A barn-fitting firm builds and services equipment for dairy farms, to order, one barn at a time. Its customers now spread sand in the cow cubicles by hand. They need a battery-driven bedding robot that hangs from an overhead rail, carries sand along the rows and throws it into the cubicles on whichever side is chosen. It is filled from above. Wood shavings must go through it too.

The rail is there already: a level, galvanised IPE 120 (120 high, 64 wide, flanges 6.3 mm, tolerances to EN 10034) in 4 m lengths, its underside 2.6 m above the beds. At home a 24 V charger offers two downward-facing contact strips, 12 mm below the rail's top and 78 and 106 mm to one side of its centre.

The air is damp, dusty and full of ammonia, and wet sand wears what it rubs on. Cows and people use the aisles, so the robot must stop for them in both directions. The farmer's mechanic should be able to repair it with ordinary tools and trade spares.

| Need | Target or limit |
|---|---|
| Load | 200 kg of sand |
| Empty mass | 250 kg at most |
| Length, width | 2.3 m, 0.9 m at most |
| Depth below the rail's underside | 0.95 m at most |
| Travel | 25 m/min or more |
| Rail curves | down to 1.7 m radius |
| Throw from the rail's centre, either side | 1.4 m or more |
| Emptying a full load | 2 min at most |
| Motors | 24 V, 490 W in all |
| Work on one charge | 45 min |
| Push on a person or cow | 450 N at most |
| Volume | 60 a year |
| Works cost | about 10,000 euros |

# The design

**Getting sand out of a shallow box**

The depth limit settles the layout first. Sand at 1.6 t/m³ makes 200 kg into 125 litres. A sloping floor would need about 35° to let it slide, and over a 1.3 m box that is 0.9 m of height, nearly the whole 0.95 m allowed. So the floor has to move. An auger would grind in wet sand and leave shavings bridged above it. I choose a cleated belt, 380 mm wide, that runs the length of the hopper on a steel bed.

The throw must reach 1.4 m to a chosen side. A belt that simply carried the sand there would be 2.8 m long, against a width limit of 0.9 m. A spinning disc throws to both sides at once. A short, fast belt across the discharge end does it, and reversing its motor changes sides. Its rollers stand 680 mm apart and the conveyor is 800 mm wide. At 600 rpm and a 33 mm radius the belt runs at 2.07 m/s. The sand falls 1.85 m in 0.61 s, so it lands 1.27 m beyond the roller, or 1.61 m from the rail's centre.

Between the two belts wet sand would drop in slabs. Two toothed rollers, 152 mm apart, break it up at 200 rpm. With 5 N m they have 75 N at the 63 mm tip radius (5 × 0.95 / 0.063). Each is a welded axle with two bolted half shells, because a 126 mm drum would not go through the 44 mm holes in the hopper's sides.

**Four motors in 490 W**

The floor belt is slow, so it gets 70 W, which leaves 140 W each for travel, shredder and cross belt. Its worm gear gives 18 N m at 19 rpm, and a 10 to 30 tooth chain turns that into 51 N m. At the lagged roller's 40 mm radius this is 1,280 N. If the whole load drags with a friction of 0.5, it needs 980 N. The belt moves 1.6 m/min, so the last sand, 1.45 m from the front roller, arrives in 0.9 min.

The other three motors share one worm gear size, and all twelve roller bearings are one flanged type with a 20 mm bore. That serves cost and the mechanic's shelf alike.

**The hopper**

All sheet that carries or guides bedding is 304 stainless. Sand would rub through zinc or paint. At 60 machines a year no press tool pays, so the hopper is laser-cut, deburred, folded and welded. Raw edges on the large sheets would cut whoever cleans the machine, so the sheet drawings must call for deburring before the first fold; the model has no such note yet. The side walls are 2 mm. As beams 500 mm deep over the 1,480 mm between hangers they hardly work: 3.9 kN × 1,480 / 8 over a section modulus of 167,000 mm³ is 4 MPa. A third millimetre would add about 7 kg a wall for nothing.

Each wall steps in 25 mm at the head, where the shredder sits. The floor belt's pull would bend that step, so the slider bed runs forward and is welded to both cheeks over 88 mm; the pull then goes straight back into the bed. Beside the head the step would also leave a 26 mm gap behind a plain chain guard, with the floor chain within a finger's reach. The guard's front, upper and lower flanges therefore reach in to 1 mm from the head.

Inner guards slope the sand onto the belt, with rubber strips as seals. A photocell 330 mm up says "full": up to there the box holds 124 litres. Without it, a hopper filled to the brim with sand would be far over its load. Shavings are light and may go higher.

**Hanging from a rail that bends**

One rigid carriage with wheels 1,480 mm apart fails in a 1.7 m curve, where the rail bows 170 mm out of line (1,700 − √(1,700² − 740²)). So there are two short trolleys, each with a swivel. They need asin(740 / 1,700) = 26°, and I allow 30°.

The simplest swivel lets an eyebolt turn in its own thread, but then the flanks that wear are the ones that carry the load, out of sight. Instead the plain shank turns in a flanged bronze bush, and the hopper hangs on that flange by a washer and a pinned castle nut. I take 60% of the full 420 kg on one trolley, 2.5 kN. The flange's 346 mm² then sees 7 MPa. A 5 mm wire sling bypasses each swivel.

A rack would have to follow every curve, so the wheels drive by friction. On the rear trolley one V-belt a side turns both wheels, whose flanges double as pulleys. From 5 N m the rail sees 194 N (5 × 0.95 / 0.0245). Rolling at 2% takes 82 N, and a wet rail with a friction of 0.15 and half the weight on this trolley grips to 309 N. Left to itself, the motor would drive it at 30.8 m/min.

Trolleys touch no sand, so cost decides here: mild steel and C45, except for a few small stainless parts. The model only blackens this steel, which won't keep rust off in damp ammonia air; it must be zinc-plated, with the bearing seats left bare. Shims set the gauge for wider flanges. Ball bearings 2 mm under the rail keep a trolley from lifting.

**Stopping**

Full and at 30.8 m/min the robot would hold 55 J. Backwards, a sprung plate across the battery end opens the stop circuit within 4 mm, then gives way to 90 mm. Its four long springs rise from 30 to 98 N each and take 22 J. The brake could hold 490 N, but the wet rail limits it to 309 N, or 27 J over the 86 mm left after the circuit opens, and the front trolley's rolling takes 4 J. That makes 53 J and falls just short. The travel driver therefore holds the robot to 26 m/min, where it carries 39 J (½ × 420 × 0.433²). Forwards there is no second plate yet: an ultrasonic sensor with 600 mm of range opens the same circuit; braking from 26 m/min needs about 0.13 m (39 / 309).

**Power, wiring, building and service**

Two 12 V 51 Ah gel batteries sit at the rear, opposite the discharge. Motors at rated load and controls draw 28 A, so 45 min takes 21 Ah. Each motor has its own fused driver in a cabinet above the batteries. The motor cables leave through glands and are clipped along the walls; those for the drive trolley hang in loops so that it can swivel. Spring pins meet the charger's strips. The cabinet has a door gasket and sealed glands; how well they keep out damp and ammonia is still to be tested.

The hopper is welded first. Then come the floor belt, the shredder, the inner box with its seals, and the end wall. The cross conveyor is built on the bench and bolted underneath, followed by guards, batteries, cabinet and stop plate. The trolleys roll onto the rail, and the hopper is lifted to their eyebolts. For service the floor belt is laced, the front side piece of the cross conveyor comes off to change its endless belt, and the seals are slotted so that they can be set down as they wear.

**Against the brief**

- Load: 200 kg, met, as the box holds 198 kg up to the photocell (124 × 1.6) and has room above it. Empty mass: 220 kg, met, with 30 kg left for the added stop plates.
- Size: 2,082 mm long over the bolt heads, 800 wide and 847 below the rail, all met.
- Travel: 26 m/min, as the driver holds it, only 4% over the need; to be checked full and empty, on a fresh and a low battery.
- Curves: the swivels' 30° covers the 26° needed; cables and wheel flanges are to be tested on a real curve.
- Throw: 1.61 m without air drag; to be tested with wet sand and shavings.
- Emptying: 0.9 min at the belt's speed; to be tested with wet sand, and with shavings, in the shredder.
- Motors: 24 V and 490 W, met. Work on one charge: 21 of 51 Ah, met.
- Push: missed. The stop plate itself reaches about 400 N at the end of its stroke, and from 26 m/min the full robot stops within that stroke even on a wet rail, as it carries 39 J and 53 J can be taken up. But the front bar has no give, and backwards neither have the cross conveyor's ends, which stand out beside and below the plate, nor the floor and shredder motors, which reach 360 and 345 mm from the middle. The plate must grow as wide as the battery case, and because the conveyor leaves its path in a curve, another as wide as the conveyor must hang close behind that and reach round behind both motors. The front needs one too, for which the length limit leaves 218 mm (2,300 − 2,082) and which must carry the obstacle sensor so as not to block its beam; the springs of all three must suit a push at the edge.
- Volume: no piece that the shop makes needs a mould or a press tool.
- Cost: not costed, so the 10,000 euros aren't shown; the parts and the shop's hours have to be priced before release. Folded sheet, shared motors and bearings, and mild steel trolleys serve it.

Two weak spots remain: the front is rigid if the sensor misses something, and backwards so is all that the stop plate doesn't cover.

**Not yet safe among cows**

The model that follows has only the narrow stop plate at the rear. The three wide ones, with their springs and the obstacle sensor's new place, are still to be worked out, and they hold up its release.

design.py (build123d, millimetres) builds the pieces and their assembly, and ends with product, the parts list, where each made piece names the folder of its shop programs. Its other words: bodies: what moves as one, the first standing still; joins: how the copies of a body hold; joints: a tree, each at 0 in the pose drawn; stops: copies that meet at the end of a range; couples: gears, screws, belts and cables; followers: pushed along until they touch; springs: their two ends; cables: drawn only; order: each copy with the way it comes from, and how far; show: about six seconds of the product at work; stands: false if it is held, hung or bolted down; mounted: what a wall, door or bench holds; carries: the load of its use; yearly: how many are made in a year; spec: the ratings, loads, sizes and flows of such a product; drives: what moves each axis; tools: tool points with their payload. Part 1 of 5:

FILE: design.py
"""Rail-hung bedding robot: a stainless hopper with floor belt, shredder and cross belt, on two trolleys under an IPE 120."""

import math
from collections import defaultdict
from contextlib import contextmanager
from functools import cache

from build123d import *


# The machine's datum: x across from the middle, y back from the front bar, z up from the hopper's underside.
X, Y, Z = Vector(1, 0, 0), Vector(0, 1, 0), Vector(0, 0, 1)
SIDES = (-1, 1)
UP = (Align.CENTER, Align.CENTER, Align.MIN)
DOWN = (Align.CENTER, Align.CENTER, Align.MAX)

# Sheet and fasteners
COVER_T, WALL_T, PLATE_T = 1.5, 2, 3
RELIEF, CORNER = 5, 3.5  # how far a flange stops short of the next fold: walls, covers
BLUNT_R, SLIP_ON = 3, 0.3  # radius of a sheet's free corners; play on each side of a cover
CLEAR = {2.5: 3, 3: 3.4, 4: 4.5, 5: 5.5, 6: 6.6, 8: 9, 10: 11, 16: 17}
HEXAGON = {6: (10, 4, 5.2, 7), 8: (13, 5.3, 6.8, 9.2), 10: (16, 6.4, 8.4, 11.4), 16: (24, 10, 14.8, 19.6)}  # across flats; head, nut and lock nut height
CAP_HEAD = {5: (8.5, 4), 6: (10, 5)}  # diameter, key
FLANGED = (18, 1.2, 8)  # M8 to DIN 6921 and 6923: the flange, its rim, the whole height
PAN_HEAD = {2.5: (5, 2.1), 3: (5.6, 2.4), 4: (8, 3.1)}  # diameter, height
CLINCH_SHANK, CLINCH_SINK, CLINCH_D, CLINCH_H = 8.7, 0.9, 11, 4
STANDOFF_D, STANDOFF_H, STANDOFF_THREAD = 4.2, 10, 4
GRUB_D, GRUB_L = 5, 5
SMALL_KEY, LARGE_KEY = (4, 2.5, 1.8), (6, 3.5, 2.8)  # DIN 6885: width, depth in the shaft, depth in the hub
SPACER_D, SPACER_WALL, SPACER_L = 14, 2.5, 28
SLOT_TRAVEL = 10  # for tensioning chains and setting seals
LEAD_IN, WELD_PLAY, SLIP_FIT, RUNNING_GAP = 0.5, 0.3, 0.02, 0.1

# Hopper
HALF, HEIGHT, PAYLOAD_KG = 250, 500, 200
HEAD_HALF = 225  # the narrower head, which holds the shredder
INNER, HEAD_INNER = HALF - WALL_T, HEAD_HALF - WALL_T
FACE_Y, STEP_Y, END_Y = 45, 380, 1780
CHEEK_Y = FACE_Y + RELIEF
FLANGE_FROM, FLANGE_TO = STEP_Y + 12, END_Y - 2 * WALL_T
TOP_FLANGE, BOTTOM_FLANGE = 30, 28
TIE_Y, TIE_W, TIE_LIP = 790, 70, 16
TROLLEY_YS = (160, 1640)
BEAM_W, BEAM_H, BEAM_WALL = 60, 40, 3
BEAM_Z = HEIGHT - 2 * WALL_T  # the beams' top
VENT_D, ROOF_OPENING = 4, (160, 100)  # the opening passes the lifting eyes and the safety wire
LUG_T, LUG_W, LUG_GAP, LUG_R, LUG_HOLE, PIN_Z = 6, 46, 37, 18, 16.3, 530  # lifting eyes
END_FLANGE, END_FLANGE_Z, END_LIP = 62, 112, 80
END_BOLTS = [(1733, z) for z in (135, 300, 470)]
CASE_BOLTS = [(1762, z) for z in (135, 300)]

# Front guard and hood
CREASE_Z, BAND_Z, BAND_ANGLE = 107, 39, 17
GUARD_HALF, GUARD_FLANGE = HEAD_HALF + SLIP_ON + WALL_T, 36
GUARD_BOLTS = [(68, z) for z in (150, 460)]
FACE_BOLTS = [(x, FACE_Y, 250) for x in (-178, 0, 178)]
BAND = Plane((0, FACE_Y, CREASE_Z), X, (-Y).rotate(Axis.X, BAND_ANGLE))  # outer face of the leaning band
BAND_L = (CREASE_Z - BAND_Z) / math.cos(math.radians(BAND_ANGLE))
BAND_BOLTS = [BAND.from_local_coords((side * 92, -37)) for side in SIDES]
TONGUE_W, TONGUE_UP, TONGUE_DOWN = 14, 12, 52
GUIDE_HALF, GUIDE_TOP, GUIDE_KNEE, GUIDE_TIP = 212, 268, 228, (130, 58)
HOOD_Y, HOOD_TOP, HOOD_KNEE, HOOD_FOOT, HOOD_HEM = 76, 46, 11, -102, -122
HOOD_TOP_HALF, HOOD_FOOT_HALF = 228, 338
HOOD_TOP_BOLTS = [(x, HOOD_Y, 27) for x in (-190, -54, 54, 190)]
HOOD_FOOT_BOLTS = [(x, -WALL_T, -115) for x in (-311, -113, 113, 311)]
SIGHT_W, SIGHT_Z = 60, 26  # the notch in the hood's top flange, through which the obstacle sensor looks ahead
AHEAD, AHEAD_FACE, AHEAD_Y, AHEAD_THREAD = (80, 24, 25), (58, 12), 95, 16  # its body
NOSE_Y, NOSE_LOW, NOSE_TOP, NOSE_DEEP = HOOD_Y + WALL_T, 14, 54, 26
AHEAD_SCREWS = [Vector(side * SIGHT_W / 2, AHEAD_Y, NOSE_TOP - WALL_T) for side in SIDES]

# Side guards: outer x, bottom, top
LEFT_GUARD, RIGHT_GUARD = (314, 111, 380), (274, 123, 368)
SIDE_GUARD_FROM, SIDE_GUARD_TO, SIDE_GUARD_FOOT = 245, 375, 24
SIDE_GUARD_BOLTS, SIDE_GUARD_POST = [(232, z) for z in (160, 330)], (360, 140)
SIDE_GUARD_NOTCH = (260, 15)  # in the lower inner corner of the front: outer x, height
CHAIN_GUARD_H = 25
POST_D, POST_WALL = 12, 2.5

# Oval flange bearing KFL004
SHAFT_D, STUB_D, PINION_D = 20, 25, 12
FLANGE_L, FLANGE_W, FLANGE_BOLTS, FLANGE_T, FLANGE_HUB_D, FLANGE_HUB, FLANGE_HOLE = 90, 55, 71, 8, 49, 16, 10
RING_D, RING_FROM, RING_TO, RING_GRUB = 30, 3, 24.5, 20.5

# Worm gearmotors, size 026: output along z from the mounting face, motor along -x
GEAR_HALF, GEAR_TOP, GEAR_W, WORM_OFFSET, GEAR_NECK = 35, 48, 44, 26, 45
GEAR_PCD, GEAR_FOOT, GEAR_HUB_D, GEAR_HUB_L, OUTPUT_L = 55, (45, 30), 20, 50, 26
FOOT_THREAD, FACE_THREAD, OUTPUT_KEY_Z = 19, 12, 16
MOTOR_D, MOTOR_L, MOTOR_CAP = 70, 127, 12
SMALL_GEAR = (GEAR_HALF, (-GEAR_HALF, GEAR_TOP), GEAR_W, WORM_OFFSET, GEAR_NECK, GEAR_HUB_D)
BRAKE_D, BRAKE_L = 62, 34
FLOOR_GEAR_W, FLOOR_WORM, FLOOR_NECK, FLOOR_HUB_D, FLOOR_HUB_L, FLOOR_BORE, FLOOR_PCD, FLOOR_THREAD = 73, -40, 70, 30, 78, 18, 75, 8
FLOOR_GEAR = (50, (-71.5, 50), FLOOR_GEAR_W, FLOOR_WORM, FLOOR_NECK, FLOOR_HUB_D)
PINION_SPIGOT, PINION_COLLAR, PINION_KEY, PINION_THREAD = 14, 25, (-22, 36), 22  # the key's middle and length
MOUNT_H, MOUNT_HALF, MOUNT_FOOT, MOUNT_L, FLOOR_MOUNT_L, FLOOR_MOUNT_HOLE = 38, 43, 68, 60, 76, 36
MOUNT_BOLTS = [(u, v) for u in (-18, 18) for v in (-57, 57)]
CROSS_MOUNT_W, CROSS_MOUNT_STEP, CROSS_MOUNT_FOOT, CROSS_MOUNT_BOLTS = 56, 40, 102, (56, 88)
STEADY_X, STEADY_FOOT, STEADY_RIM, STEADY_BOLTS = 90, 32, 12, [(110, z) for z in (-108, -134)]
CHAIN_OUT = 15  # a chain's middle from its wall

# Chains: pitch, roller, inner width, plate thickness, plate height, pin, tooth width
CHAIN_06B = (9.525, 6.35, 5.72, 1.2, 8.2, 3.3, 5.3)
CHAIN_083 = (12.7, 7.75, 4.88, 1.4, 10.3, 4.1, 4.4)
PINION_L, SPROCKET_GRUB, TOOTH_FLANK = 20, 10.5, 28
HUBS = {PINION_D: (20, PINION_L, SMALL_KEY), PINION_SPIGOT: (20, PINION_L, None), SHAFT_D: (32, 17, LARGE_KEY)}  # by bore: hub diameter, whole length, key
FLOOR_CHAIN = (CHAIN_06B, 30, 10, 126)  # chain, teeth, teeth, links
SHREDDER_CHAIN = (CHAIN_083, 12, 12, 72)
LINK_CHAIN = (CHAIN_083, 12, 12, 36)
CROSS_CHAIN = (CHAIN_06B, 10, 10, 68)
CHAIN_X = HALF + CHAIN_OUT
LINK_CHAIN_X = CHAIN_X + 18

# Floor conveyor
BELT_T, ROLLER_WALL, DISC_T, DISC_SUNK = 3, 3, 8, 4
DISC_SEAT, DISC_FIT = 0.7, 0.06  # what boring takes off a tube's wall, and a disc's play there
FLOOR_YS, FLOOR_Z, FLOOR_D, FLOOR_L, FLOOR_BELT_W = (230, 1700), 60, 70, 390, 380
LAGGING_T, LAGGING_L = 5, 384  # on the drive roller
IDLER_Z = FLOOR_Z + LAGGING_T
FLOOR_CLEATS, FLOOR_CLEAT, FLOOR_CLEAT_Y = 21, (280, 12, 10), 1000  # count; length, foot, height; one on the lower run
FLOOR_TILT, FLOOR_TAKE_UP = 45, (-15, 22)  # of the front bearings' ovals; of the rear bearings in their slots, slack and tight
DOUBLER, DOUBLER_SLOT = (140, 330, 4, 96), 28  # from and to, in y and z
BED_TOP = IDLER_Z + FLOOR_D / 2
BELT_TOP = BED_TOP + BELT_T
BED_HALF, BED_FROM, BED_TO = HEAD_INNER, 285, 1640
BEARER, BEARER_WALL, BEARER_YS = 25, 2, (450, 820, 1180, 1540)
BELT_GUIDE, BELT_GUIDE_X, BELT_GUIDE_YS, BELT_GUIDE_PITCH = (30, 80, 15), 207, (540, 1000, 1440), 50
JACK_T, JACK_W, JACK_LOW, JACK_TOP, JACK_LEG, JACK_Y, JACK_L = 4, 25, -14, 24, 50, 1642, 70
JACK_X = INNER - JACK_W / 2
SHAFT_SLOT = 24

# Shredder
SHREDDER_Y, SHREDDER_LOW = 310, 184
AXLE_BOX, AXLE_WALL, AXLE_L, AXLE_SPIGOT, AXLE_HOLE, AXLE_SHOULDER = 30, 2.5, 380, 30, 44, 222
SHELL_L, SHELL_TIP_R, SHELL_TEETH, SHELL_TOOTH_W, SHELL_TOOTH_H, SHELL_GAP = 290, 63, 7, 20, 16, 5
SHELL_RODS, SHELL_ROD_L = (-95, 95), 110
SHELL_R = AXLE_BOX / 2 + SPACER_L + WALL_T

# Inner box
THROAT_HALF, LIP_Z, SLOPE_FROM, SLOPE_TOP = 163, 116, 152, 272
SLOPE_TO = SLOPE_FROM + INNER - THROAT_HALF
BOX_FROM, BOX_TO = 388, 1680
BOX_BOLT_Z, BOX_BOLT_YS, SUPPORT_YS, SUPPORT_D = 257, (434, 1634), (834, 1234), 20
SUPPORT_THREAD = 20
SEAL_T, SEAL_L, SEAL_H, SEAL_BITE, SEAL_BOLT_Z, RAIL_W = 4, 1400, 46, 0.5, 134, 20
SEAL_Y, SEAL_BOLT_YS = BOX_TO - SEAL_L / 2, [434 + 300 * k for k in range(5)]
END_SEAL_L, END_CLAMP_L, END_SEAL_H, END_PLATE_LOW, END_PLATE_FLANGE = 485, 455, 58, 128, 28
END_SEAL_BOLTS, END_SEAL_SLIT = [(x, BOX_TO, 146) for x in (-130, 0, 130)], (150, 152)
END_PLATE_BOLTS = [(1696, z) for z in (200, 455)]
END_COVER_FROM, END_COVER_TOP, END_COVER_FLANGE, END_COVER_GAP = 240, 490, 28, (225, 280)
END_COVER_BOLTS = [(404, z) for z in (140, 200, 455)]
FULL_AT, PHOTOCELL_OUT = (-60, BOX_TO, 330), 12  # full with the rated load of sand
SONAR_AT, EMPTY_AT = (Vector(side * 25, 470, BEAM_Z + WALL_T) for side in SIDES)  # over the front of the belt, which runs empty last
SONAR_HOLDER = (-48, 48, 340, 492)  # from and to, in x and y

# Cross conveyor
CROSS_HALF, CROSS_X, CROSS_Z, CROSS_D, CROSS_L, CROSS_BELT_W = 400, 340, -122, 60, 236, 230
CROSS_FRONT, CROSS_BACK = 30, 324  # outer faces of the side plates
CROSS_Y = (CROSS_FRONT + CROSS_BACK) / 2
CROSS_INNER = CROSS_BACK - PLATE_T - CROSS_Y
CROSS_CLEATS, CROSS_CLEAT, CROSS_CLEAT_X = 11, (150, 10, 8), 78
CROWN, CROWN_L = 0.6, 70  # both ends of each roller taper, which keeps the belt in the middle whichever way it runs
CROSS_TAKE_UP = (-8, 12)  # inward, to slip the endless belt off, and outward
CROSS_JACK_X, TENSION_BOLT = 250, (8, 18, 9, 80)  # DIN 444: thread, eye, its width, length
BAR_LOW, BAR_TOP = -150, -102
BAR_BOLT_XS, BAR_BOLT_Z, BAR_HOLE_AT, BAR_HOLE_D = (-180, -60, 60, 180), -131, (155, 0, -130), 14
BAR_UNDER_BOLTS = [(x, 15, BAR_LOW) for x in (-200, 0, 200)]
SKIRT_Z, SKIRT_ANGLE, SKIRT_FLANGE, SKIRT_BOLT_AT, SKIRT_FROM = -60, 25, 36, 24, 12
SKIRT_BOLT_XS, SKIRT_L = (-300, -100, 100, 300), 680
SKIRT_TO = (SKIRT_Z - CROSS_Z - CROSS_D / 2 - BELT_T + SEAL_BITE) / math.sin(math.radians(SKIRT_ANGLE))
CROSS_BED_HALF, CROSS_BED_FLANGE_HALF, CROSS_BED_LOW = 304, 196, -144
CARRIER_T, CARRIER_TO, CARRIER_LOW, CARRIER_NOTCH, CARRIER_LIP_TO, CARRIER_FOOT = 4, 535, -135, (372, -92), 470, 200
CARRIER_TOP_BOLTS = [(233, y) for y in (410, 465, 520)]
CARRIER_FRONT_BOLTS = [(218, z) for z in (-82, -122)]

# Rail: IPE 120
RAIL_H, RAIL_B, RAIL_WEB, RAIL_FLANGE, RAIL_ROOT = 120, 64, 4.4, 6.3, 7
RAIL_FROM, RAIL_L = -1100, 4000  # one length of the barn's track
AXLE_Z, RAIL_GAP = 636, 28  # the counter rollers pass a flange up to 2 thicker than its name, which covers EN 10034 and the zinc
RAIL_Z = AXLE_Z + RAIL_GAP
BUFFER_D, BUFFER_BUSH, BUFFER_L, BUFFER_YS = 54, 20, 30, (RAIL_FROM + 50, RAIL_FROM + RAIL_L - 50)
MARKER, MARKER_YS, MARKER_GAP = (24, 40, 8), (1000, 1750, 2400), 5
FLAG_Y, FLAG_L, FLAG_OUT, FLAG_H, FLAG_GAP = 2680, 360, 40, 26, 4  # it is seen from a braking distance before the stop up to it

# Trolleys, about the middle of the cross axle
GAUGE_HALF, CHEEK_T, CHEEK_TOP_R, CHEEK_TIP_R, WHEEL_Y = 52, 8, 32, 38, 60
TROLLEY_HALF = GAUGE_HALF + CHEEK_T
TREAD_D, TREAD_W, WHEEL_W, WHEEL_X, WHEEL_BORE, WHEEL_FLARE = 70, 19, 35, 14, 30, 1.5
WHEEL_Z = RAIL_GAP + RAIL_FLANGE + TREAD_D / 2
WHEEL_BEARING, WHEEL_BEARING_AT = (15, 21.4, 35, 11), 5  # 6202: bore, inner ring, outside, width
WHEEL_SEAT_D = 34.98  # the middle of N7, for an outer ring that turns
COUNTER_BEARING = (20, 31, 52, 15)  # 6304
SHAFT_CLIP, BORE_CLIP = (14.3, 1, 2.2), (37, 1.5, -3.4)  # DIN 471 and 472: groove, thickness, width
CLIP_PLAY, CLIP_LUG_ANGLE = 0.1, 21
VEE_W, VEE_DEEP, VEE_ANGLE, VEE_DATUM, VEE_H, VEE_LENGTH, VEE_X = 9.7, 11, 34, 2, 8, 710, 42  # SPZ groove, XPZ 710 belt
WHEEL_DATUM_D, PULLEY_DATUM_D, PULLEY_Y, PULLEY_HUB_D, PULLEY_HUB_L = 80, 56, -100, 22, 10
PULLEY_W = WHEEL_X + WHEEL_W - GEAR_HUB_L / 2
PULLEY_KEY_L, PULLEY_KEY_X = 16, 38
DRIVE_KEYS = [(0, GEAR_HUB_L), (-PULLEY_KEY_X, PULLEY_KEY_L), (PULLEY_KEY_X, PULLEY_KEY_L)]
CROSS_AXLE_HALF, THREAD_D, THREAD_L, THIN_NUT_H = 94, 16, 38, 8
CROSS_AXLE_D = 19.95
SWIVEL = 30  # of a trolley in the track's curves
HANGER_W, HANGER_DEEP, HANGER_TOP, HANGER_LOW, HANGER_BORE = 30, 50, 15, -80, 20.1
HANGER_WINDOW, HANGER_SILL, HANGER_LINTEL, HANGER_CORNER = 40, -59, -15, 5  # holds the castle nut, with room for a ring spanner
HANGER_BEVEL = 10  # its top corners clear the markers when the hopper swings
HANGER_SEAT = 22  # H7, for the swivel bush
SWIVEL_BUSH = (16.1, 22.04, 20, 28, 3)  # ISO 4379 F: bore, reamed after pressing in; outside, s6; length; flange and its thickness
CASTLE_D, CASTLE_HEX, CASTLE_H, CASTLE_SLOT = 22, 13, 19, 4.5  # DIN 935 M16
SPLIT_PIN, SPLIT_PIN_HOLE = (3.6, 32, 7.1), 4  # ISO 1234: over both legs, length, eye
SHIM_D, SHIM_T = 28, 2
GAUGE_SHIM_D, GAUGE_SHIMS = 22, 2  # under each plate; one more on each side suits the widest flange of EN 10034, 68
SHOULDER_HALF = GAUGE_HALF - GAUGE_SHIMS * SHIM_T
AXLE_SLEEVE_BORE, AXLE_SLEEVE_L = 20.2, 16
EYE_D, EYE_W, EYE_L, EYE_SHANK = 32, 17, 75, 52  # DIN 444 M16 x 90, cut to suit; its plain shank runs in the swivel bush
PIN_D, PIN_BORE, PIN_L = 15.9, 10.3, LUG_GAP + 2 * LUG_T
EYE_RING_D, EYE_RING_WALL, EYE_RING_L = 22, 2.5, 9.5
BRACKET_T, BRACKET_HALF, BRACKET_HOOK_R, BRACKET_SKIRT = 4, 32, 22, 22
HOLDER_BOLTS, WIRE_BOLT = [(-22, 66), (22, 66)], (35, 17)
HOLDER_T, HOLDER_FROM, HOLDER_LEG, HOLDER_TO, HOLDER_LOW, HOLDER_HIGH = 6, -35, 88, 132, 46, 86
SENSOR_Y, MARKER_SHELF, HOME_Z = 110, -12, 136
COLLECTOR, COLLECTOR_AT, COLLECTOR_PITCH, COLLECTOR_PIN_D = (52, 40, 52), (106, 98), 28, 8
MARKER_TIP = RAIL_GAP - MARKER[2] - MARKER_GAP
WIRE_DOWN, SLING_SLACK = -Z.rotate(Axis.X, 15), 18  # the safety wire hangs this far under its beam, for swivel and swing
PIN_TIP_Z = RAIL_GAP + RAIL_H - 12
TERMINAL_D, TERMINAL_T, TERMINAL_L, TERMINAL_SHANK = 22, 6, 78, 9

BATTERY, BATTERY_X, BATTERY_Y, POLE_AT, POLE_D, POLE_H = (229, 138, 210), 119, 1849, (90, -48), 16, 6
BATTERY_PAD = (100, 12, 6)  # foam on the shelf's lips gives way to a case 2 over its size, and keeps it off their bends
SHELF_HALF, SHELF_DEEP = BATTERY_X + BATTERY[0] / 2 + BATTERY_PAD[2], BATTERY[1] + BATTERY_PAD[2]
SHELF_Z, SHELF_FLANGE, SHELF_LIP = 72, 38, 18
SHELF_BOLTS = [(x, END_Y + PLATE_T, 49) for x in (-190, -65, 65, 190)]
HOLD_L, HOLD_W, HOLD_H, HOLD_ROD_L = 240, 36, 14, 240
CASE_HALF, CASE_LOW, CASE_TOP, CASE_FROM, CASE_TO = HALF + SLIP_ON + WALL_T, 12, 338, 1750, 1930
CASE_STUD, CASE_STUD_L, CASE_HOOK_W, CASE_LIFT = (1762, 265), 10, 7, 7  # unbolted, the case hangs on two studs until it is lifted off
STOP_HALF, STOP_LOW, STOP_TOP, STOP_LIP = 210, 7, 338, 14
TRIP, STOP_TRAVEL = 4, 90
STOP_X, STOP_ZS, STOP_BOLT_L = 186, (40, 308), 160
STOP_BOLTS = [(side * STOP_X, z) for z in STOP_ZS for side in SIDES]
MUSHROOMS, MUSHROOM_H = [(0, CASE_TO, z) for z in STOP_ZS], 39
STOP_SPRING, RETURN_SPRING = (33, 2.2, 9, 160, 121), (28, 1.5, 2.5, 34, 16)  # outside, wire, active coils, free and fitted length
TAB_Y = CASE_TO + RETURN_SPRING[4]
STOP_Y = TAB_Y + STOP_SPRING[4] + 2 * WALL_T
TRIP_W, TRIP_HALF, TRIP_RIB, TRIP_LEG_HALF = 48, 146, 14, 22
TAB_W, TAB_FROM, TAB_TO, TAB_SLOT, TAB_ROOM = 38, 160, 205, 13.5, 6
STOP_TUBE_D, STOP_TUBE_WALL, SLEEVE_D, SLEEVE_CONE = 12, 1.5, 16, 4
SLEEVE_L = WALL_T + RETURN_SPRING[4] + SLEEVE_CONE * (TAB_SLOT - STOP_TUBE_D) / (SLEEVE_D - STOP_TUBE_D)
BUSH_D, BUSH_L = 25, STOP_SPRING[4] + TRIP - STOP_TRAVEL
STOP_TUBE_L = STOP_Y - CASE_TO - BUSH_L - SLEEVE_L
STOP_HOLE, STOP_ROOM = 16.5, (4, 6)  # the case's holes reach this much further outward, in x and z, so that the plate can tilt
WASHERS = {8: (8.4, 24, 2), 10: (10.5, 20, 2), 16: (17, 30, 3)}  # DIN 9021 and ISO 7089: bore, outside, thickness

# Cabinet
CABINET_HALF, CABINET_LOW, CABINET_TOP, CABINET_TO = 200, 350, 564, 1906.5
CABINET_Z = (CABINET_LOW + CABINET_TOP) / 2
CABINET_BOLTS = [(x, END_Y + COVER_T, z) for x in (-180, 180) for z in (372, 484)]
DOOR_Y, DOOR_RIM, GASKET_T, GASKET_W = 1915, 19, 6, 12  # the seal frame squeezes the foam by a third
FRAME_HALF, DOOR_HALF, DOOR_PLAY = 222, 226, 1
DOOR_BOLTS, DOOR_POST_L = [Vector(-211, DOOR_Y, z) for z in (385, 529)], DOOR_Y - COVER_T - CABINET_TO - PLATE_T
HINGE_D, HINGE_L, HINGE_RIB, HINGE_RIB_W, HINGE_PIN, HINGE_LIFT = 10, 60, 7, 3, 6, 18
HINGES = [Vector(DOOR_HALF - COVER_T - HINGE_RIB, CABINET_TO - HINGE_RIB, z) for z in (405, 525)]
GLAND_D, GLAND_HOLE, GLAND_AF, GLAND_H, GLAND_THREAD, GLAND_BORE, GLAND_RING, GLAND_NUT = 16, 16.2, 19, 22, 8, 10, 1, (22, 5)
BACK_GLANDS = {name: (-170 + 34 * k, END_Y, 540) for k, name in enumerate(("cross", "ahead", "sonar", "empty", "home", "full", "marker", "brake", "travel", "charge minus", "charge plus"))}
SIDE_GLANDS = {"shredder": (-CABINET_HALF, 1862, 430), "floor": (CABINET_HALF, 1862, 430)}
LOW_GLANDS = {name: (x, 1850, CABINET_LOW) for name, x in (("plus", -150), ("minus", -40), ("upper", 60), ("lower", 150))}
CASE_SLOT_W = 32
BOARD_T, BOARD_HOLE, BOARD_EDGE = 1.6, 3.2, 4.5
BOARD_Y = END_Y + STANDOFF_H
DRIVER, CONTROL = (64, 72), (170, 84)
DRIVERS = {name: (-70 + 68 * k, BOARD_Y, 400) for k, name in enumerate(("shredder", "cross", "travel", "floor"))}
CONTROL_AT = (80, BOARD_Y, 482)
DRIVER_PLUGS = {"power": (0, -29), "motor": (3, -4.5), "signal": (0, 31)}
POWER_PITCH, LATCHED_PITCH, PLUG_PITCH = 7.2, 3, 2.5  # XT60, Micro-Fit 3.0, JST XH
PEAK_AMPS = 18  # of a 140 W motor at its peak torque
CONTROL_PLUGS = {
    **{name: (-68 + 15 * k, 36) for k, name in enumerate(("beacon", "marker", "home", "sonar", "full", "empty", "ahead", "brake", "relay", "supply"))},
    **{name: (u, -36) for name, u in (("floor", -66), ("travel", -46), ("cross", -26), ("shredder", -6), ("keys", 17), ("display", 38), ("buttons", 53), ("bumper", 68))},
}
CONTACTOR, RELAY, BUS, SMALL_FUSES, FUSE = (38, 56, 40, 2), (30, 36, 30, 2), (50, 60, 28, 5), (28, 48, 22, 3), (28, 60, 22, 2)  # bodies without their two ears, and rows of terminals
RELAY_AT, SMALL_FUSES_AT, BUS_AT = ((x, BOARD_Y, CONTROL_AT[2]) for x in (-119, -85, -38))
CONTACTOR_AT, FUSE_AT = (-125, BOARD_Y, 402), (-90, BOARD_Y - WALL_T, 316)
EAR, EAR_T, STUD_D, STUD_H = 10, 2, 7, 4
BUTTON_D, BUTTON_HOLE, COLLAR_D, COLLAR_H, STEM_D, MUSHROOM_D, CONTACTS = 22, 22.3, 29.5, 11, 18, 40, (30, 38, 44)
BUTTON_THREAD, BUTTON_TRAVEL, STEM_IN, RESET_RISE = 13, 5, 10, 22
STOP_BUTTON_AT, RESET_AT, SWITCH_PANEL = (-100, DOOR_Y, 515), (-40, DOOR_Y, 515), Plane((-CABINET_HALF, 1860, 488), Y, -X)
SWITCH_PLATE, SWITCH_PLATE_T, SWITCH_BODY, SWITCH_PITCH, SWITCH_SHAFT, SWITCH_HOLE, KNOB = 64, 6, (58, 58, 60), 48, 8, 12, (38, 44, 26)
DISPLAY_AT, DISPLAY, BEZEL, DISPLAY_HOLES = (90, DOOR_Y - STANDOFF_H, 505), (98, 60), (96.8, 39.5, 7.6), (93, 55)
SPINDLE, SPINDLE_IN, SWITCH_ON = 5, 8, 60
BACKPACK, VIEW, WINDOW = (42, 19, 10.5), (80, 28), (118, 68, 2)
KEYPAD_AT, KEYPAD, KEY_PITCH, KEYPAD_SLOT = (90, DOOR_Y, 415), (70, 77, 1), 16, (24, 6)
BEACON_AT, BEACON_D = (CABINET_HALF, 1850, 515), 12
SENSOR_D, SENSOR_L, SENSOR_NUT = 18, 50, {18: (24, 4), 12: (17, 4)}
CABLE_D, CLIP_W, CLIP_REACH, CLIP_T = 8, 15, 14, 2
POWER_D, SIGNAL_D, LOOM_D, WIRE_D, ROPE_D, CABLE_BEND, LOOM_Y = 6, 4, 3, 1.6, 5, 3.1, 1830
OUTER_CLIPS = [(y, 416) for y in (1150, 1560)]
INNER_CLIPS, HEAD_CLIPS = [(y, 36) for y in (900, 1400)], [(y, 26) for y in (125, 350)]
TOP_CLIPS = [(-234, y, HEIGHT) for y in (620, 1100, 1560)]


# ---------------------------------------------------------------- features

def across(axis, at=0):
    """The sketch plane square to a main axis; its coordinates are the other two, in order."""
    return {"x": Plane.YZ.offset(at), "y": Plane.XZ.offset(-at), "z": Plane.XY.offset(at)}[axis]


def seat(point, way, x_way=None):
    return Plane(origin=Vector(point), z_dir=way, **({} if x_way is None else {"x_dir": x_way})).location


def pad(sketch, axis, start, end, mode=Mode.ADD):
    """Extrudes a sketch along a main axis."""
    extrude(across(axis, start) * sketch, amount=end - start, dir={"x": X, "y": Y, "z": Z}[axis], mode=mode)


def outline(*points):
    with BuildSketch() as sketch:
        with BuildLine():
            Polyline(*points, close=True)
        make_face()
    return sketch.sketch


def window(u0, u1, v0, v1, radius=0):
    with BuildSketch() as sketch:
        with Locations(((u0 + u1) / 2, (v0 + v1) / 2)):
            Rectangle(abs(u1 - u0), abs(v1 - v0))
        if radius:
            fillet(sketch.vertices(), radius)
    return sketch.sketch


def bend_radius(t):
    return t if t < PLATE_T else t + 1 if t < HOLDER_T else 1.5 * t


def folded(t, *points):
    """Section of a folded sheet: the points run along one face, and the metal lies to their left."""
    face = [Vector(p) for p in points]
    ways = [(b - a).normalized() for a, b in zip(face, face[1:])]
    lefts = [Z.cross(way) for way in (ways[0], *ways, ways[-1])]
    back = [p + (m + n) * (t / (1 + m.dot(n))) for p, m, n in zip(face, lefts, lefts[1:])]
    with BuildSketch() as section:
        add(outline(*face, *back[::-1]))
        for p, q, before, after in zip(face[1:], back[1:], ways, ways[1:]):
            outer, inner = (p, q) if before.cross(after).Z > 0 else (q, p)
            fillet(section.vertices().sort_by_distance(inner)[0], bend_radius(t))
            fillet(section.vertices().sort_by_distance(outer)[0], bend_radius(t) + t)
    return section.sketch


def holes(points, way, d, reach=9, slot=None, travel=SLOT_TRAVEL):
    """Holes that reach both ways from their points; with slot, long holes in that direction."""
    with BuildSketch() as hole:
        if slot is None:
            Circle(d / 2)
        else:
            SlotCenterToCenter(travel, d)
    extrude([seat(p, way, slot) * hole.face() for p in points], amount=reach, both=True, mode=Mode.SUBTRACT)


def blunt(sheet, t):
    """Rounds the free corners of a sheet of thickness t."""
    normals = defaultdict(list)
    for face in sheet.faces().filter_by(GeomType.PLANE).filter_by(lambda face: face.area > 3 * BLUNT_R * t):
        for edge in face.edges().filter_by(lambda edge: math.isclose(edge.length, t)):
            normals[edge].append(face.normal_at())
    fillet([edge for edge, pair in normals.items() if len(pair) == 2 and not sheet.part.is_inside(edge.center() + (pair[0] - pair[1]) * RUNNING_GAP)], BLUNT_R)


def turned(*points):
    """Revolves a half section, given as (radius, z)."""
    revolve(Plane.XZ * outline(*points), Axis.Z)


def keyway(key, d, z, length):
    """A closed keyway on the +x side of a shaft along z."""
    with BuildSketch() as slot:
        with Locations((0, z)):
            SlotOverall(length, key[0], rotation=90)
    pad(slot.sketch, "x", d / 2 - key[1], d, Mode.SUBTRACT)


def on_wall(x, spots):
    return [(x, y, z) for y, z in spots]


def on_walls(x, spots):
    return on_wall(-x, spots) + on_wall(x, spots)


def solve(excess, low, high):
    """Where a rising function passes zero."""
    for _ in range(50):
        middle = (low + high) / 2
        low, high = (low, middle) if excess(middle) > 0 else (middle, high)
    return middle


# ---------------------------------------------------------------- drive geometry

def pitch_radius(chain, teeth):
    return chain[0] / 2 / math.sin(math.pi / teeth)


def chain_runs(drive, centres):
    """The runs' slope, and the pitches in one run, round the second sprocket and round the first."""
    chain, first, second, _ = drive
    slope = math.asin((pitch_radius(chain, first) - pitch_radius(chain, second)) / centres)
    return math.degrees(slope), centres * math.cos(slope) / chain[0], second * (0.5 - slope / math.pi), first * (0.5 + slope / math.pi)


def chain_centres(drive):
    return solve(lambda centres: sum(chain_runs(drive, centres)[1:]) + chain_runs(drive, centres)[1] - drive[3], 100, 1000)


def chain_pins(drive):
    """The pins, clockwise from the top of the first sprocket at the origin; the second lies along +x."""
    chain, first, second, links = drive
    far = X * chain_centres(drive)
    slope, run, wrap, _ = chain_runs(drive, far.X)
    large, small = Y * pitch_radius(chain, first), Y * pitch_radius(chain, second)
    pins = []
    for k in range(links):
        if k < run:
            pins.append((large + X * k * chain[0]).rotate(Axis.Z, -slope))
        elif k < run + wrap:
            pins.append(far + small.rotate(Axis.Z, -slope - (k - run) * 360 / second))
        elif k < 2 * run + wrap:
            pins.append(far - (small + X * (k - run - wrap) * chain[0]).rotate(Axis.Z, slope))
        else:
            pins.append(-large.rotate(Axis.Z, slope - (k - 2 * run - wrap) * 360 / first))
    return pins


def tooth_gaps(drive, plane):
    """The direction of a tooth gap, and so of the key, on each sprocket of a chain that lies in this plane."""
    pins, far = chain_pins(drive), X * chain_centres(drive)
    gaps = pins[0], max(pins, key=lambda p: p.X) - far
    return [(plane.x_dir * gap.X + plane.y_dir * gap.Y).normalized() for gap in gaps]


def wrapped(wheels):
    """For each (centre, radius) of a loop that runs anticlockwise: those, and the normals where the loop runs on and off."""
    normals = [(b - a).normalized().rotate(Axis.Z, -math.degrees(math.acos((r - s) / (b - a).length))) for (a, r), (b, s) in zip(wheels, wheels[1:] + wheels[:1])]
    return [(centre, r, normals[k - 1], normals[k]) for k, (centre, r) in enumerate(wheels)]


def wrap_angle(on, off):
    return math.atan2(on.cross(off).Z, on.dot(off)) % math.tau


def wrap(wheels):
    """Draws that loop in arcs and tangents."""
    path = wrapped(wheels)
    for (a, r, on, off), (b, s, _, _) in zip(path, path[1:] + path[:1]):
        ThreePointArc(a + on * r, a + on.rotate(Axis.Z, math.degrees(wrap_angle(on, off)) / 2) * r, a + off * r)
        Line(a + off * r, b + off * s)


def vee_wheels(pulley_z):
    return [(Vector(PULLEY_Y, pulley_z), PULLEY_DATUM_D / 2), (Vector(WHEEL_Y, WHEEL_Z), WHEEL_DATUM_D / 2), (Vector(-WHEEL_Y, WHEEL_Z), WHEEL_DATUM_D / 2)]


def vee_length(pulley_z):
    path = wrapped(vee_wheels(pulley_z))
    return sum(r * wrap_angle(on, off) + (b + off * s - a - off * r).length for (a, r, on, off), (b, s, _, _) in zip(path, path[1:] + path[:1]))


PULLEY_Z = -solve(lambda drop: vee_length(-drop) - VEE_LENGTH, 0, 200)
BRACKET_Z = PULLEY_Z - GEAR_HALF - BRACKET_T
THRUST_Z = HANGER_SILL + SWIVEL_BUSH[4]  # the face on which the hopper hangs and swivels
CASTLE_Z = THRUST_Z + WASHERS[16][2]
SPLIT_PIN_Z = CASTLE_Z + (CASTLE_HEX + CASTLE_H) / 2
FOOT_SCREWS = [(u * GEAR_FOOT[1] / 2, PULLEY_Y + v * GEAR_FOOT[0] / 2, BRACKET_Z) for u in SIDES for v in SIDES]
GEAR_FOOT_HOLES = [Vector(u * GEAR_FOOT[0] / 2, -GEAR_HALF, (v * GEAR_FOOT[1] - GEAR_W) / 2) for u in SIDES for v in SIDES]
FACE_SCREWS, FLOOR_SCREWS = ([(X * pcd / 2).rotate(Axis.Z, 45 + 90 * k) for k in range(4)] for pcd in (GEAR_PCD, FLOOR_PCD))
SHREDDER_ZS = (SHREDDER_LOW, SHREDDER_LOW + chain_centres(LINK_CHAIN))
FLOOR_RATIO, FLOOR_MOTOR_RISE = FLOOR_CHAIN[1] / FLOOR_CHAIN[2], 10
FLOOR_MOTOR = (FLOOR_YS[0] + math.sqrt(chain_centres(FLOOR_CHAIN) ** 2 - FLOOR_MOTOR_RISE ** 2), FLOOR_Z + FLOOR_MOTOR_RISE)
SHREDDER_MOTOR = (SHREDDER_Y + chain_centres(SHREDDER_CHAIN), SHREDDER_ZS[1])
CROSS_MOTOR_X = chain_centres(CROSS_CHAIN) - CROSS_X
CROSS_MOUNT_AT = [(CROSS_MOTOR_X + u, CROSS_BACK - PLATE_T - WALL_T, CROSS_Z) for u in CROSS_MOUNT_BOLTS]
STEADY_AT = [(x, CROSS_BACK - PLATE_T - WALL_T, z) for x, z in STEADY_BOLTS]
HANG = WORM_OFFSET + MOTOR_D / 2 - CROSS_Z  # the datum above the lowest point, which is the cross belt's motor
FLOOR_OVAL = Y.rotate(Axis.X, -FLOOR_TILT)
# Chain guards: from and to along the chain, half width, middle z, and their two posts
FLOOR_GUARD = (170, FLOOR_MOTOR[0] - (FLOOR_MOUNT_L + SLOT_TRAVEL) / 2, 58, 62, (440, 620))
SHREDDER_GUARD = (SIDE_GUARD_TO + 2, SHREDDER_MOTOR[0] - (MOUNT_L + SLOT_TRAVEL) / 2, 38, SHREDDER_ZS[1], (440, 620))
CROSS_GUARD = (-CROSS_X - 22, CROSS_MOTOR_X + CROSS_MOUNT_W / 2, 25, CROSS_Z, (-280, -140))
CROSS_CLINCH_NUTS = [(x, CROSS_BACK - PLATE_T, z) for x, z in [(side * x, z) for side in SIDES for x, z in CARRIER_FRONT_BOLTS] + [(x, CROSS_Z) for x in CROSS_GUARD[4]]]
# Roller shafts from their middle, shredder journals from the face that bears on the tube:
# diameter and length of what lies behind that, then (diameter, end) of each step ahead, and the key with its length
SHREDDER_SHOULDER = (AXLE_BOX - 2, AXLE_SHOULDER - AXLE_L / 2)
JOURNALS = {
    "floor drive": ((SHAFT_D, HALF + 1), [(SHAFT_D, CHAIN_X + 6)], (LARGE_KEY, 18)),
    "floor idler": ((SHAFT_D, INNER - 2), [(SHAFT_D, INNER - 2)], None),
    "cross drive": ((SHAFT_D, CROSS_INNER - 2), [(SHAFT_D, CROSS_INNER), (PINION_D, CROSS_INNER + PINION_L + 1)], (SMALL_KEY, 16)),
    "cross idler": ((SHAFT_D, CROSS_INNER - 2), [(SHAFT_D, CROSS_INNER - 2)], None),
    "shredder drive": ((STUB_D - WELD_PLAY, AXLE_SPIGOT), [SHREDDER_SHOULDER, (SHAFT_D, LINK_CHAIN_X + 5 - AXLE_L / 2)], (LARGE_KEY, 36)),
    "shredder": ((STUB_D - WELD_PLAY, AXLE_SPIGOT), [SHREDDER_SHOULDER, (SHAFT_D, HALF + 1 - AXLE_L / 2)], None),
}
KEY_END = 2  # a keyway stops this far from the shaft's end


def key_middle(journal):
    _, steps, (_, length) = JOURNALS[journal]
    return steps[-1][1] - KEY_END - length / 2


def oval_bolts(centre, way):
    return [Vector(centre) + way * (side * FLANGE_BOLTS / 2) for side in SIDES]


def take_up_slots(centre, way, oval, along, take_up):
    slack, tight = take_up
    holes(oval_bolts(Vector(centre) + along * ((slack + tight) / 2), oval), way, CLEAR[8], slot=along, travel=tight - slack)


def mount_bolts(x, motor):
    return [(x, motor[0] + u, motor[1] + v) for u, v in MOUNT_BOLTS]


def skirt_plane(side):
    """The top of a cross side plate's sloping flange, its y running down toward the belt."""
    return Plane((0, CROSS_BACK if side > 0 else CROSS_FRONT, SKIRT_Z), X * -side, Z.rotate(Axis.X, side * SKIRT_ANGLE))


def skirt_bolts(side, above=0):
    return [skirt_plane(side).from_local_coords((x, SKIRT_BOLT_AT, above)) for x in SKIRT_BOLT_XS]


def board_holes(size):
    corners = [(u * (size[0] / 2 - BOARD_EDGE), v * (size[1] / 2 - BOARD_EDGE), 0) for u in SIDES for v in SIDES]
    return corners + [(0, v * size[1] / 4, 0) for v in SIDES if size == CONTROL]


def ear_holes(size):
    return [(0, v * (size[1] + EAR) / 2, 0) for v in SIDES]


def panel(point, x_way=-X):
    """A place on an upright face that looks to the rear."""
    return Plane(point, x_way, Y)


def spots(plane, points):
    return [plane.from_local_coords(tuple(p)) for p in points]


# What stands on the cabinet's back wall: piece, place, fixing holes, thickness under the screws
CABINET_PARTS = [
    *[("Motor driver", panel(at), board_holes(DRIVER), BOARD_T) for at in DRIVERS.values()],
    ("Control board", panel(CONTROL_AT), board_holes(CONTROL), BOARD_T),
    ("Contactor", panel(CONTACTOR_AT), ear_holes(CONTACTOR), EAR_T),
    ("Charge relay", panel(RELAY_AT), ear_holes(RELAY), EAR_T),
    ("Distribution block", panel(BUS_AT), ear_holes(BUS), EAR_T),
    ("Small fuse block", panel(SMALL_FUSES_AT), ear_holes(SMALL_FUSES), EAR_T),
]
FUSE_HOLES = spots(panel(FUSE_AT, Z), ear_holes(FUSE))
DISPLAY_SCREWS = [(u * DISPLAY_HOLES[0] / 2, v * DISPLAY_HOLES[1] / 2, 0) for u in SIDES for v in SIDES]
SWITCH_SCREWS = [(u * SWITCH_PITCH / 2, v * SWITCH_PITCH / 2, 0) for u in SIDES for v in SIDES]
BELT_GUIDES = [(side * BELT_GUIDE_X, y, BED_TOP) for side in SIDES for y in BELT_GUIDE_YS]
BELT_GUIDE_BOLTS = [Vector(at) + Y * (v * BELT_GUIDE_PITCH / 2) for at in BELT_GUIDES for v in SIDES]
SIDE_POSTS = {side: guard[0] - COVER_T - HEAD_HALF for side, guard in zip(SIDES, (LEFT_GUARD, RIGHT_GUARD))}

COLLECTOR_BOLTS = [(COLLECTOR_AT[0] + v * COLLECTOR_PITCH / 2, COLLECTOR_AT[1]) for v in SIDES]
# Minus and plus stand side by side across the track, so that each pin only ever meets its own contact rail
CHARGE_PINS = [Vector(TROLLEY_HALF + HOLDER_T + (COLLECTOR[2] + side * COLLECTOR_PITCH) / 2, *COLLECTOR_AT) for side in SIDES]


# ---------------------------------------------------------------- hopper

def side_wall(side):
    """One sheet from the nose to the end wall, joggled in to the head and flanged inward above and below."""
    nose_y = CHEEK_Y + (CREASE_Z - NOSE_TOP) * math.tan(math.radians(BAND_ANGLE))
    step = STEP_Y - WALL_T
    floor_axis = (side * HEAD_HALF, FLOOR_YS[0], FLOOR_Z)
    shredder_axes = [(side * HEAD_HALF, SHREDDER_Y, z) for z in SHREDDER_ZS]
    motor, guard = (FLOOR_MOTOR, FLOOR_GUARD) if side > 0 else (SHREDDER_MOTOR, SHREDDER_GUARD)
    with BuildPart() as wall:
        pad(folded(WALL_T, (HALF - BOTTOM_FLANGE, 0), (HALF, 0), (HALF, HEIGHT), (HALF - TOP_FLANGE, HEIGHT)), "y", FLANGE_FROM, FLANGE_TO)
        pad(folded(WALL_T, (HEAD_HALF, step - RELIEF), (HEAD_HALF, STEP_Y), (HALF, STEP_Y), (HALF, FLANGE_FROM)), "z", RELIEF, HEIGHT - RELIEF)
        pad(outline((step - RELIEF, 0), (step - RELIEF, HEIGHT), (CHEEK_Y, HEIGHT), (CHEEK_Y, CREASE_Z), (nose_y, NOSE_TOP), (NOSE_Y, NOSE_TOP), (NOSE_Y, 0)), "x", HEAD_INNER, HEAD_HALF)
        with BuildSketch(across("x", HEAD_INNER)):  # the drive roller comes up through this slot
            with Locations((FLOOR_YS[0], 0)):
                SlotCenterToCenter(2 * FLOOR_Z, SHAFT_SLOT, rotation=90)
        extrude(amount=WALL_T, mode=Mode.SUBTRACT)
        if side < 0:
            mirror(about=Plane.YZ, mode=Mode.REPLACE)
            holes(on_wall(-HALF, INNER_CLIPS) + on_wall(-HEAD_HALF, HEAD_CLIPS), X, CLEAR[6])
            holes(TOP_CLIPS, Z, CLEAR[6])
        holes([(side * x, y, 0) for x, y in CARRIER_TOP_BOLTS], Z, CLINCH_SHANK)
        holes(shredder_axes, X, AXLE_HOLE)
        holes(oval_bolts(floor_axis, FLOOR_OVAL) + [p for axis in shredder_axes for p in oval_bolts(axis, Y)], X, CLEAR[8])
        take_up_slots((side * HALF, FLOOR_YS[1], IDLER_Z), X, Z, Y, FLOOR_TAKE_UP)
        holes(mount_bolts(side * HALF, motor) + on_wall(side * HALF, [(y, guard[3]) for y in guard[4]]), X, CLINCH_SHANK)
        holes(on_wall(side * HEAD_HALF, [*GUARD_BOLTS, *SIDE_GUARD_BOLTS, SIDE_GUARD_POST]), X, CLINCH_SHANK)
        holes(on_wall(side * HALF, END_BOLTS + CASE_BOLTS + END_PLATE_BOLTS + END_COVER_BOLTS + OUTER_CLIPS + [(y, BOX_BOLT_Z) for y in BOX_BOLT_YS]), X, CLEAR[6])
        holes(on_wall(side * HALF, [(y, BOX_BOLT_Z) for y in SUPPORT_YS]), X, CLEAR[8])
        holes([(side * HALF, *CASE_STUD)], X, 6)
    return wall.part


def make_right_wall():
    return side_wall(1)


def make_left_wall():
    return side_wall(-1)


def make_bearing_doubler():
    """Stiffens a cheek round the slot for the drive roller."""
    with BuildPart() as doubler:
        pad(window(*DOUBLER, RELIEF), "z", 0, PLATE_T)
        holes([X * FLOOR_YS[0]], Z, DOUBLER_SLOT, slot=Y, travel=2 * FLOOR_Z)
        holes([(p.Y, p.Z) for p in oval_bolts((0, FLOOR_YS[0], FLOOR_Z), FLOOR_OVAL)], Z, CLEAR[8])
    return doubler.part


def make_head_roof():
    x, y = (size / 2 for size in ROOF_OPENING)
    with BuildPart() as roof:
        pad(window(-HEAD_INNER, HEAD_INNER, CHEEK_Y, STEP_Y - WALL_T - RELIEF), "z", BEAM_Z, BEAM_Z + WALL_T)
        pad(window(-x, x, TROLLEY_YS[0] - y, TROLLEY_YS[0] + y, RELIEF), "z", BEAM_Z, BEAM_Z + WALL_T, Mode.SUBTRACT)
    return roof.part


def make_nose_bar():
    with BuildPart() as bar:
        pad(folded(WALL_T, (NOSE_Y + NOSE_DEEP, NOSE_TOP), (NOSE_Y, NOSE_TOP), (NOSE_Y, NOSE_LOW)), "x", -HEAD_INNER, HEAD_INNER)
        holes(HOOD_TOP_BOLTS, Y, CLINCH_SHANK)
        holes(AHEAD_SCREWS, Z, CLEAR[4])
        pad(window(-SIGHT_W / 2, SIGHT_W / 2, SIGHT_Z, HOOD_TOP - RELIEF), "y", NOSE_Y, NOSE_Y + WALL_T, Mode.SUBTRACT)
    return bar.part


def make_bottom_tie():
    with BuildPart() as tie:
        pad(folded(WALL_T, (TIE_W, -TIE_LIP), (TIE_W, 0), (0, 0), (0, -TIE_LIP)), "x", -INNER + WALL_T, INNER - WALL_T)
    return tie.part


def box_tube(w, h, wall, length):
    """Along x, with a vent hole underneath for welding."""
    with BuildPart() as tube:
        with BuildSketch(Plane.YZ):
            RectangleRounded(w, h, 2 * wall)
            RectangleRounded(w - 2 * wall, h - 2 * wall, wall, mode=Mode.SUBTRACT)
        extrude(amount=length / 2, both=True)
        holes([(0, 0, -h / 2)], Z, VENT_D)
    return tube.part


def make_front_beam():
    return box_tube(BEAM_W, BEAM_H, BEAM_WALL, 2 * HEAD_INNER)


def make_rear_beam():
    return box_tube(BEAM_W, BEAM_H, BEAM_WALL, 2 * INNER)


def make_bed_bearer():
    return box_tube(BEARER, BEARER, BEARER_WALL, 2 * INNER)


def make_lifting_eye():
    with BuildPart() as eye:
        with BuildSketch():
            Circle(LUG_R)
            add(outline((-LUG_W / 2, BEAM_Z - PIN_Z), (LUG_W / 2, BEAM_Z - PIN_Z), (LUG_R, 0), (-LUG_R, 0)))
            Circle(LUG_HOLE / 2, mode=Mode.SUBTRACT)
        extrude(amount=LUG_T)
    return eye.part


def make_slider_bed():
    """Its front end is welded between the cheeks, and takes the pull of belt and chain past the walls' joggle."""
    with BuildPart() as bed:
        pad(window(-BED_HALF, BED_HALF, BED_FROM, BED_TO, RELIEF), "z", BED_TOP - PLATE_T, BED_TOP)
        holes(BELT_GUIDE_BOLTS, Z, CLEAR[6])
    return bed.part


def make_tension_lug():
    with BuildPart() as lug:
        pad(folded(JACK_T, (JACK_T, JACK_LOW), (JACK_T, JACK_TOP), (JACK_T - JACK_LEG, JACK_TOP)), "x", -JACK_W / 2, JACK_W / 2)
        holes([(0, 0, 0)], Y, CLEAR[8])
    return lug.part


def make_sonar_holder():
    with BuildPart() as holder:
        pad(window(*SONAR_HOLDER, RELIEF), "z", SONAR_AT.Z, SONAR_AT.Z + PLATE_T)
        holes([SONAR_AT, EMPTY_AT], Z, SENSOR_D + LEAD_IN)
    return holder.part


def make_end_wall():
    inside = END_Y - WALL_T
    with BuildPart() as wall:
        pad(folded(WALL_T, (INNER, END_Y - END_FLANGE), (INNER, END_Y), (-INNER, END_Y), (-INNER, END_Y - END_FLANGE)), "z", END_FLANGE_Z, HEIGHT - RELIEF)
        pad(folded(WALL_T, (END_Y - END_LIP, -WALL_T), (END_Y, -WALL_T), (END_Y, END_FLANGE_Z - RELIEF)), "x", -HALF, HALF)
        pad(window(RELIEF - INNER, INNER - RELIEF, END_FLANGE_Z - RELIEF, HEIGHT), "y", inside, END_Y)
        holes(on_walls(INNER, END_BOLTS + CASE_BOLTS), X, CLINCH_SHANK)
        holes(CABINET_BOLTS + SHELF_BOLTS, Y, CLINCH_SHANK)
        holes([p - Y * STANDOFF_H for p in FUSE_HOLES], Y, STANDOFF_D)
    return wall.part


# ---------------------------------------------------------------- inner box

def make_inner_guard():
    """The right one; turned about z it is the left one."""
    middle = (BOX_FROM + BOX_TO) / 2
    with BuildPart() as guard:
        pad(folded(WALL_T, (THROAT_HALF, LIP_Z), (THROAT_HALF, SLOPE_FROM), (INNER, SLOPE_TO), (INNER, SLOPE_TOP)), "y", BOX_FROM - middle, BOX_TO - middle)
        holes([(THROAT_HALF, y - middle, SEAL_BOLT_Z) for y in SEAL_BOLT_YS], X, CLINCH_SHANK)
        holes([(INNER, y - middle, BOX_BOLT_Z) for y in BOX_BOLT_YS], X, CLEAR[6])
        holes([(INNER, y - middle, BOX_BOLT_Z) for y in SUPPORT_YS], X, CLEAR[8])
    return guard.part


def strip(length, low, high, t, bolts, d=CLEAR[6], slot=None):
    """A flat strip along x, with a row of holes on its x axis; a seal has slots, to be set down as it wears."""
    with BuildPart() as flat:
        pad(window(-length / 2, length / 2, low, high, 2), "z", 0, t)
        holes([(u, 0, 0) for u in bolts], Z, d, slot=slot)
    return flat.part


def make_side_seal():
    low = BELT_TOP - SEAL_BITE - SEAL_BOLT_Z
    return strip(SEAL_L, low, low + SEAL_H, SEAL_T, [y - SEAL_Y for y in SEAL_BOLT_YS], slot=Y)


def make_side_clamp_rail():
    return strip(SEAL_L, -RAIL_W / 2, RAIL_W / 2, PLATE_T, [y - SEAL_Y for y in SEAL_BOLT_YS])


def make_end_seal():
    """Two slits free the flap that the cleats lift."""
    low, root = BELT_TOP - SEAL_BITE - END_SEAL_BOLTS[0][2], END_PLATE_LOW - END_SEAL_BOLTS[0][2]
    with BuildPart() as seal:
        add(strip(END_SEAL_L, low, low + END_SEAL_H, SEAL_T, [p[0] for p in END_SEAL_BOLTS], slot=Y))
        for side in SIDES:
            pad(window(*[side * x for x in END_SEAL_SLIT], low, root), "z", 0, SEAL_T, Mode.SUBTRACT)
    return seal.part


def make_end_clamp_rail():
    return strip(END_CLAMP_L, -RAIL_W / 2, RAIL_W / 2, PLATE_T, [p[0] for p in END_SEAL_BOLTS], CLINCH_SHANK)


def make_inner_end_plate():
    with BuildPart() as plate:
        pad(folded(WALL_T, (-INNER, BOX_TO + END_PLATE_FLANGE), (-INNER, BOX_TO), (INNER, BOX_TO), (INNER, BOX_TO + END_PLATE_FLANGE)), "z", END_PLATE_LOW, HEIGHT - RELIEF)
        holes(END_SEAL_BOLTS, Y, CLEAR[6])
        holes(on_walls(INNER, END_PLATE_BOLTS), X, CLEAR[6])
        holes([FULL_AT], Y, SENSOR_D + LEAD_IN)
    return plate.part


def end_cover(side):
    """Closes the hopper beside the shredder, and carries the inner guard's lip on past the ends of the shells."""
    web, end = BOX_FROM - WALL_T, BOX_FROM + END_COVER_FLANGE
    with BuildPart() as cover:
        pad(folded(WALL_T, (THROAT_HALF, END_COVER_FROM), (THROAT_HALF, web), (INNER, web), (INNER, end)), "z", LIP_Z, END_COVER_TOP)
        pad(window(INNER - RELIEF, INNER, *END_COVER_GAP), "y", web, end, Mode.SUBTRACT)
        holes([(THROAT_HALF, END_COVER_FROM, z) for z in SHREDDER_ZS], X, AXLE_HOLE, slot=Y, travel=2 * (SHREDDER_Y - END_COVER_FROM))
        blunt(cover, WALL_T)
        holes(on_wall(INNER, END_COVER_BOLTS), X, CLINCH_SHANK)
        if side < 0:
            mirror(about=Plane.YZ, mode=Mode.REPLACE)
    return cover.part


def make_right_end_cover():
    return end_cover(1)


def make_left_end_cover():
    return end_cover(-1)


def make_box_support():
    half = INNER - WALL_T
    with BuildPart() as support:
        Cylinder(SUPPORT_D / 2, 2 * half)
        holes([Z * half, Z * -half], Z, 8, reach=SUPPORT_THREAD)
        holes([Z * half, Z * -half], Z, 6.8, reach=SUPPORT_THREAD + RELIEF)
    return support.part


def make_belt_guide():
    with BuildPart() as guide:
        Box(*BELT_GUIDE, align=UP)
        with GridLocations(0, BELT_GUIDE_PITCH, 1, 2):
            Hole(CLEAR[6] / 2)
    return guide.part


# ---------------------------------------------------------------- guards and hood

def make_front_guard():
    hem = BAND.from_local_coords((0, -BAND_L))
    notch = CREASE_Z + 2 * RELIEF
    with BuildPart() as guard:
        pad(folded(WALL_T, (-GUARD_HALF, FACE_Y + GUARD_FLANGE), (-GUARD_HALF, FACE_Y), (GUARD_HALF, FACE_Y), (GUARD_HALF, FACE_Y + GUARD_FLANGE)), "z", notch + WALL_T, HEIGHT)
        pad(window(RELIEF - GUARD_HALF, GUARD_HALF - RELIEF, notch, notch + WALL_T), "y", FACE_Y, FACE_Y + WALL_T)
        pad(folded(WALL_T, (FACE_Y, notch), (FACE_Y, CREASE_Z), (hem.Y, hem.Z)), "x", -GUARD_HALF, GUARD_HALF)
        blunt(guard, WALL_T)
        holes(FACE_BOLTS, Y, CLEAR[6])
        holes(BAND_BOLTS, BAND.z_dir, CLEAR[6])
        holes(on_walls(GUARD_HALF, GUARD_BOLTS), X, CLEAR[6])
    return guard.part


def make_guard_tongue():
    """Stands off the guard's lower edge from the hood."""
    with BuildPart() as tongue:
        pad(window(-TONGUE_W / 2, TONGUE_W / 2, -TONGUE_DOWN, TONGUE_UP, PLATE_T), "z", 0, PLATE_T)
        Hole(CLEAR[6] / 2)
    return tongue.part


def make_guide_plate():
    with BuildPart() as plate:
        pad(folded(WALL_T, (FACE_Y + WALL_T, GUIDE_TOP), (FACE_Y + WALL_T, GUIDE_KNEE), GUIDE_TIP), "x", -GUIDE_HALF, GUIDE_HALF)
        holes(FACE_BOLTS, Y, CLEAR[6])
    return plate.part


def make_hood():
    foot, knee = Vector(0, -WALL_T, HOOD_FOOT), Vector(0, HOOD_Y, HOOD_KNEE)
    slope, run = Plane(foot, X, X.cross(knee - foot)), (knee - foot).length
    with BuildPart() as hood:
        pad(folded(WALL_T, (HOOD_Y, HOOD_TOP), (HOOD_Y, HOOD_KNEE), (-WALL_T, HOOD_FOOT), (-WALL_T, HOOD_HEM)), "x", -HOOD_FOOT_HALF, HOOD_FOOT_HALF)
        for side in SIDES:  # the flare, cut square to the slope
            flare = outline((side * HOOD_FOOT_HALF, WALL_T), (side * HOOD_TOP_HALF, run - WALL_T), (side * HOOD_TOP_HALF, 2 * run), (side * HOOD_FOOT_HALF, 2 * run))
            extrude(slope * flare, amount=HOOD_TOP, both=True, mode=Mode.SUBTRACT)
        pad(window(-SIGHT_W / 2, SIGHT_W / 2, SIGHT_Z, HOOD_TOP), "y", HOOD_Y, NOSE_Y, Mode.SUBTRACT)
        blunt(hood, WALL_T)
        holes(HOOD_TOP_BOLTS + HOOD_FOOT_BOLTS, Y, CLEAR[6])
    return hood.part
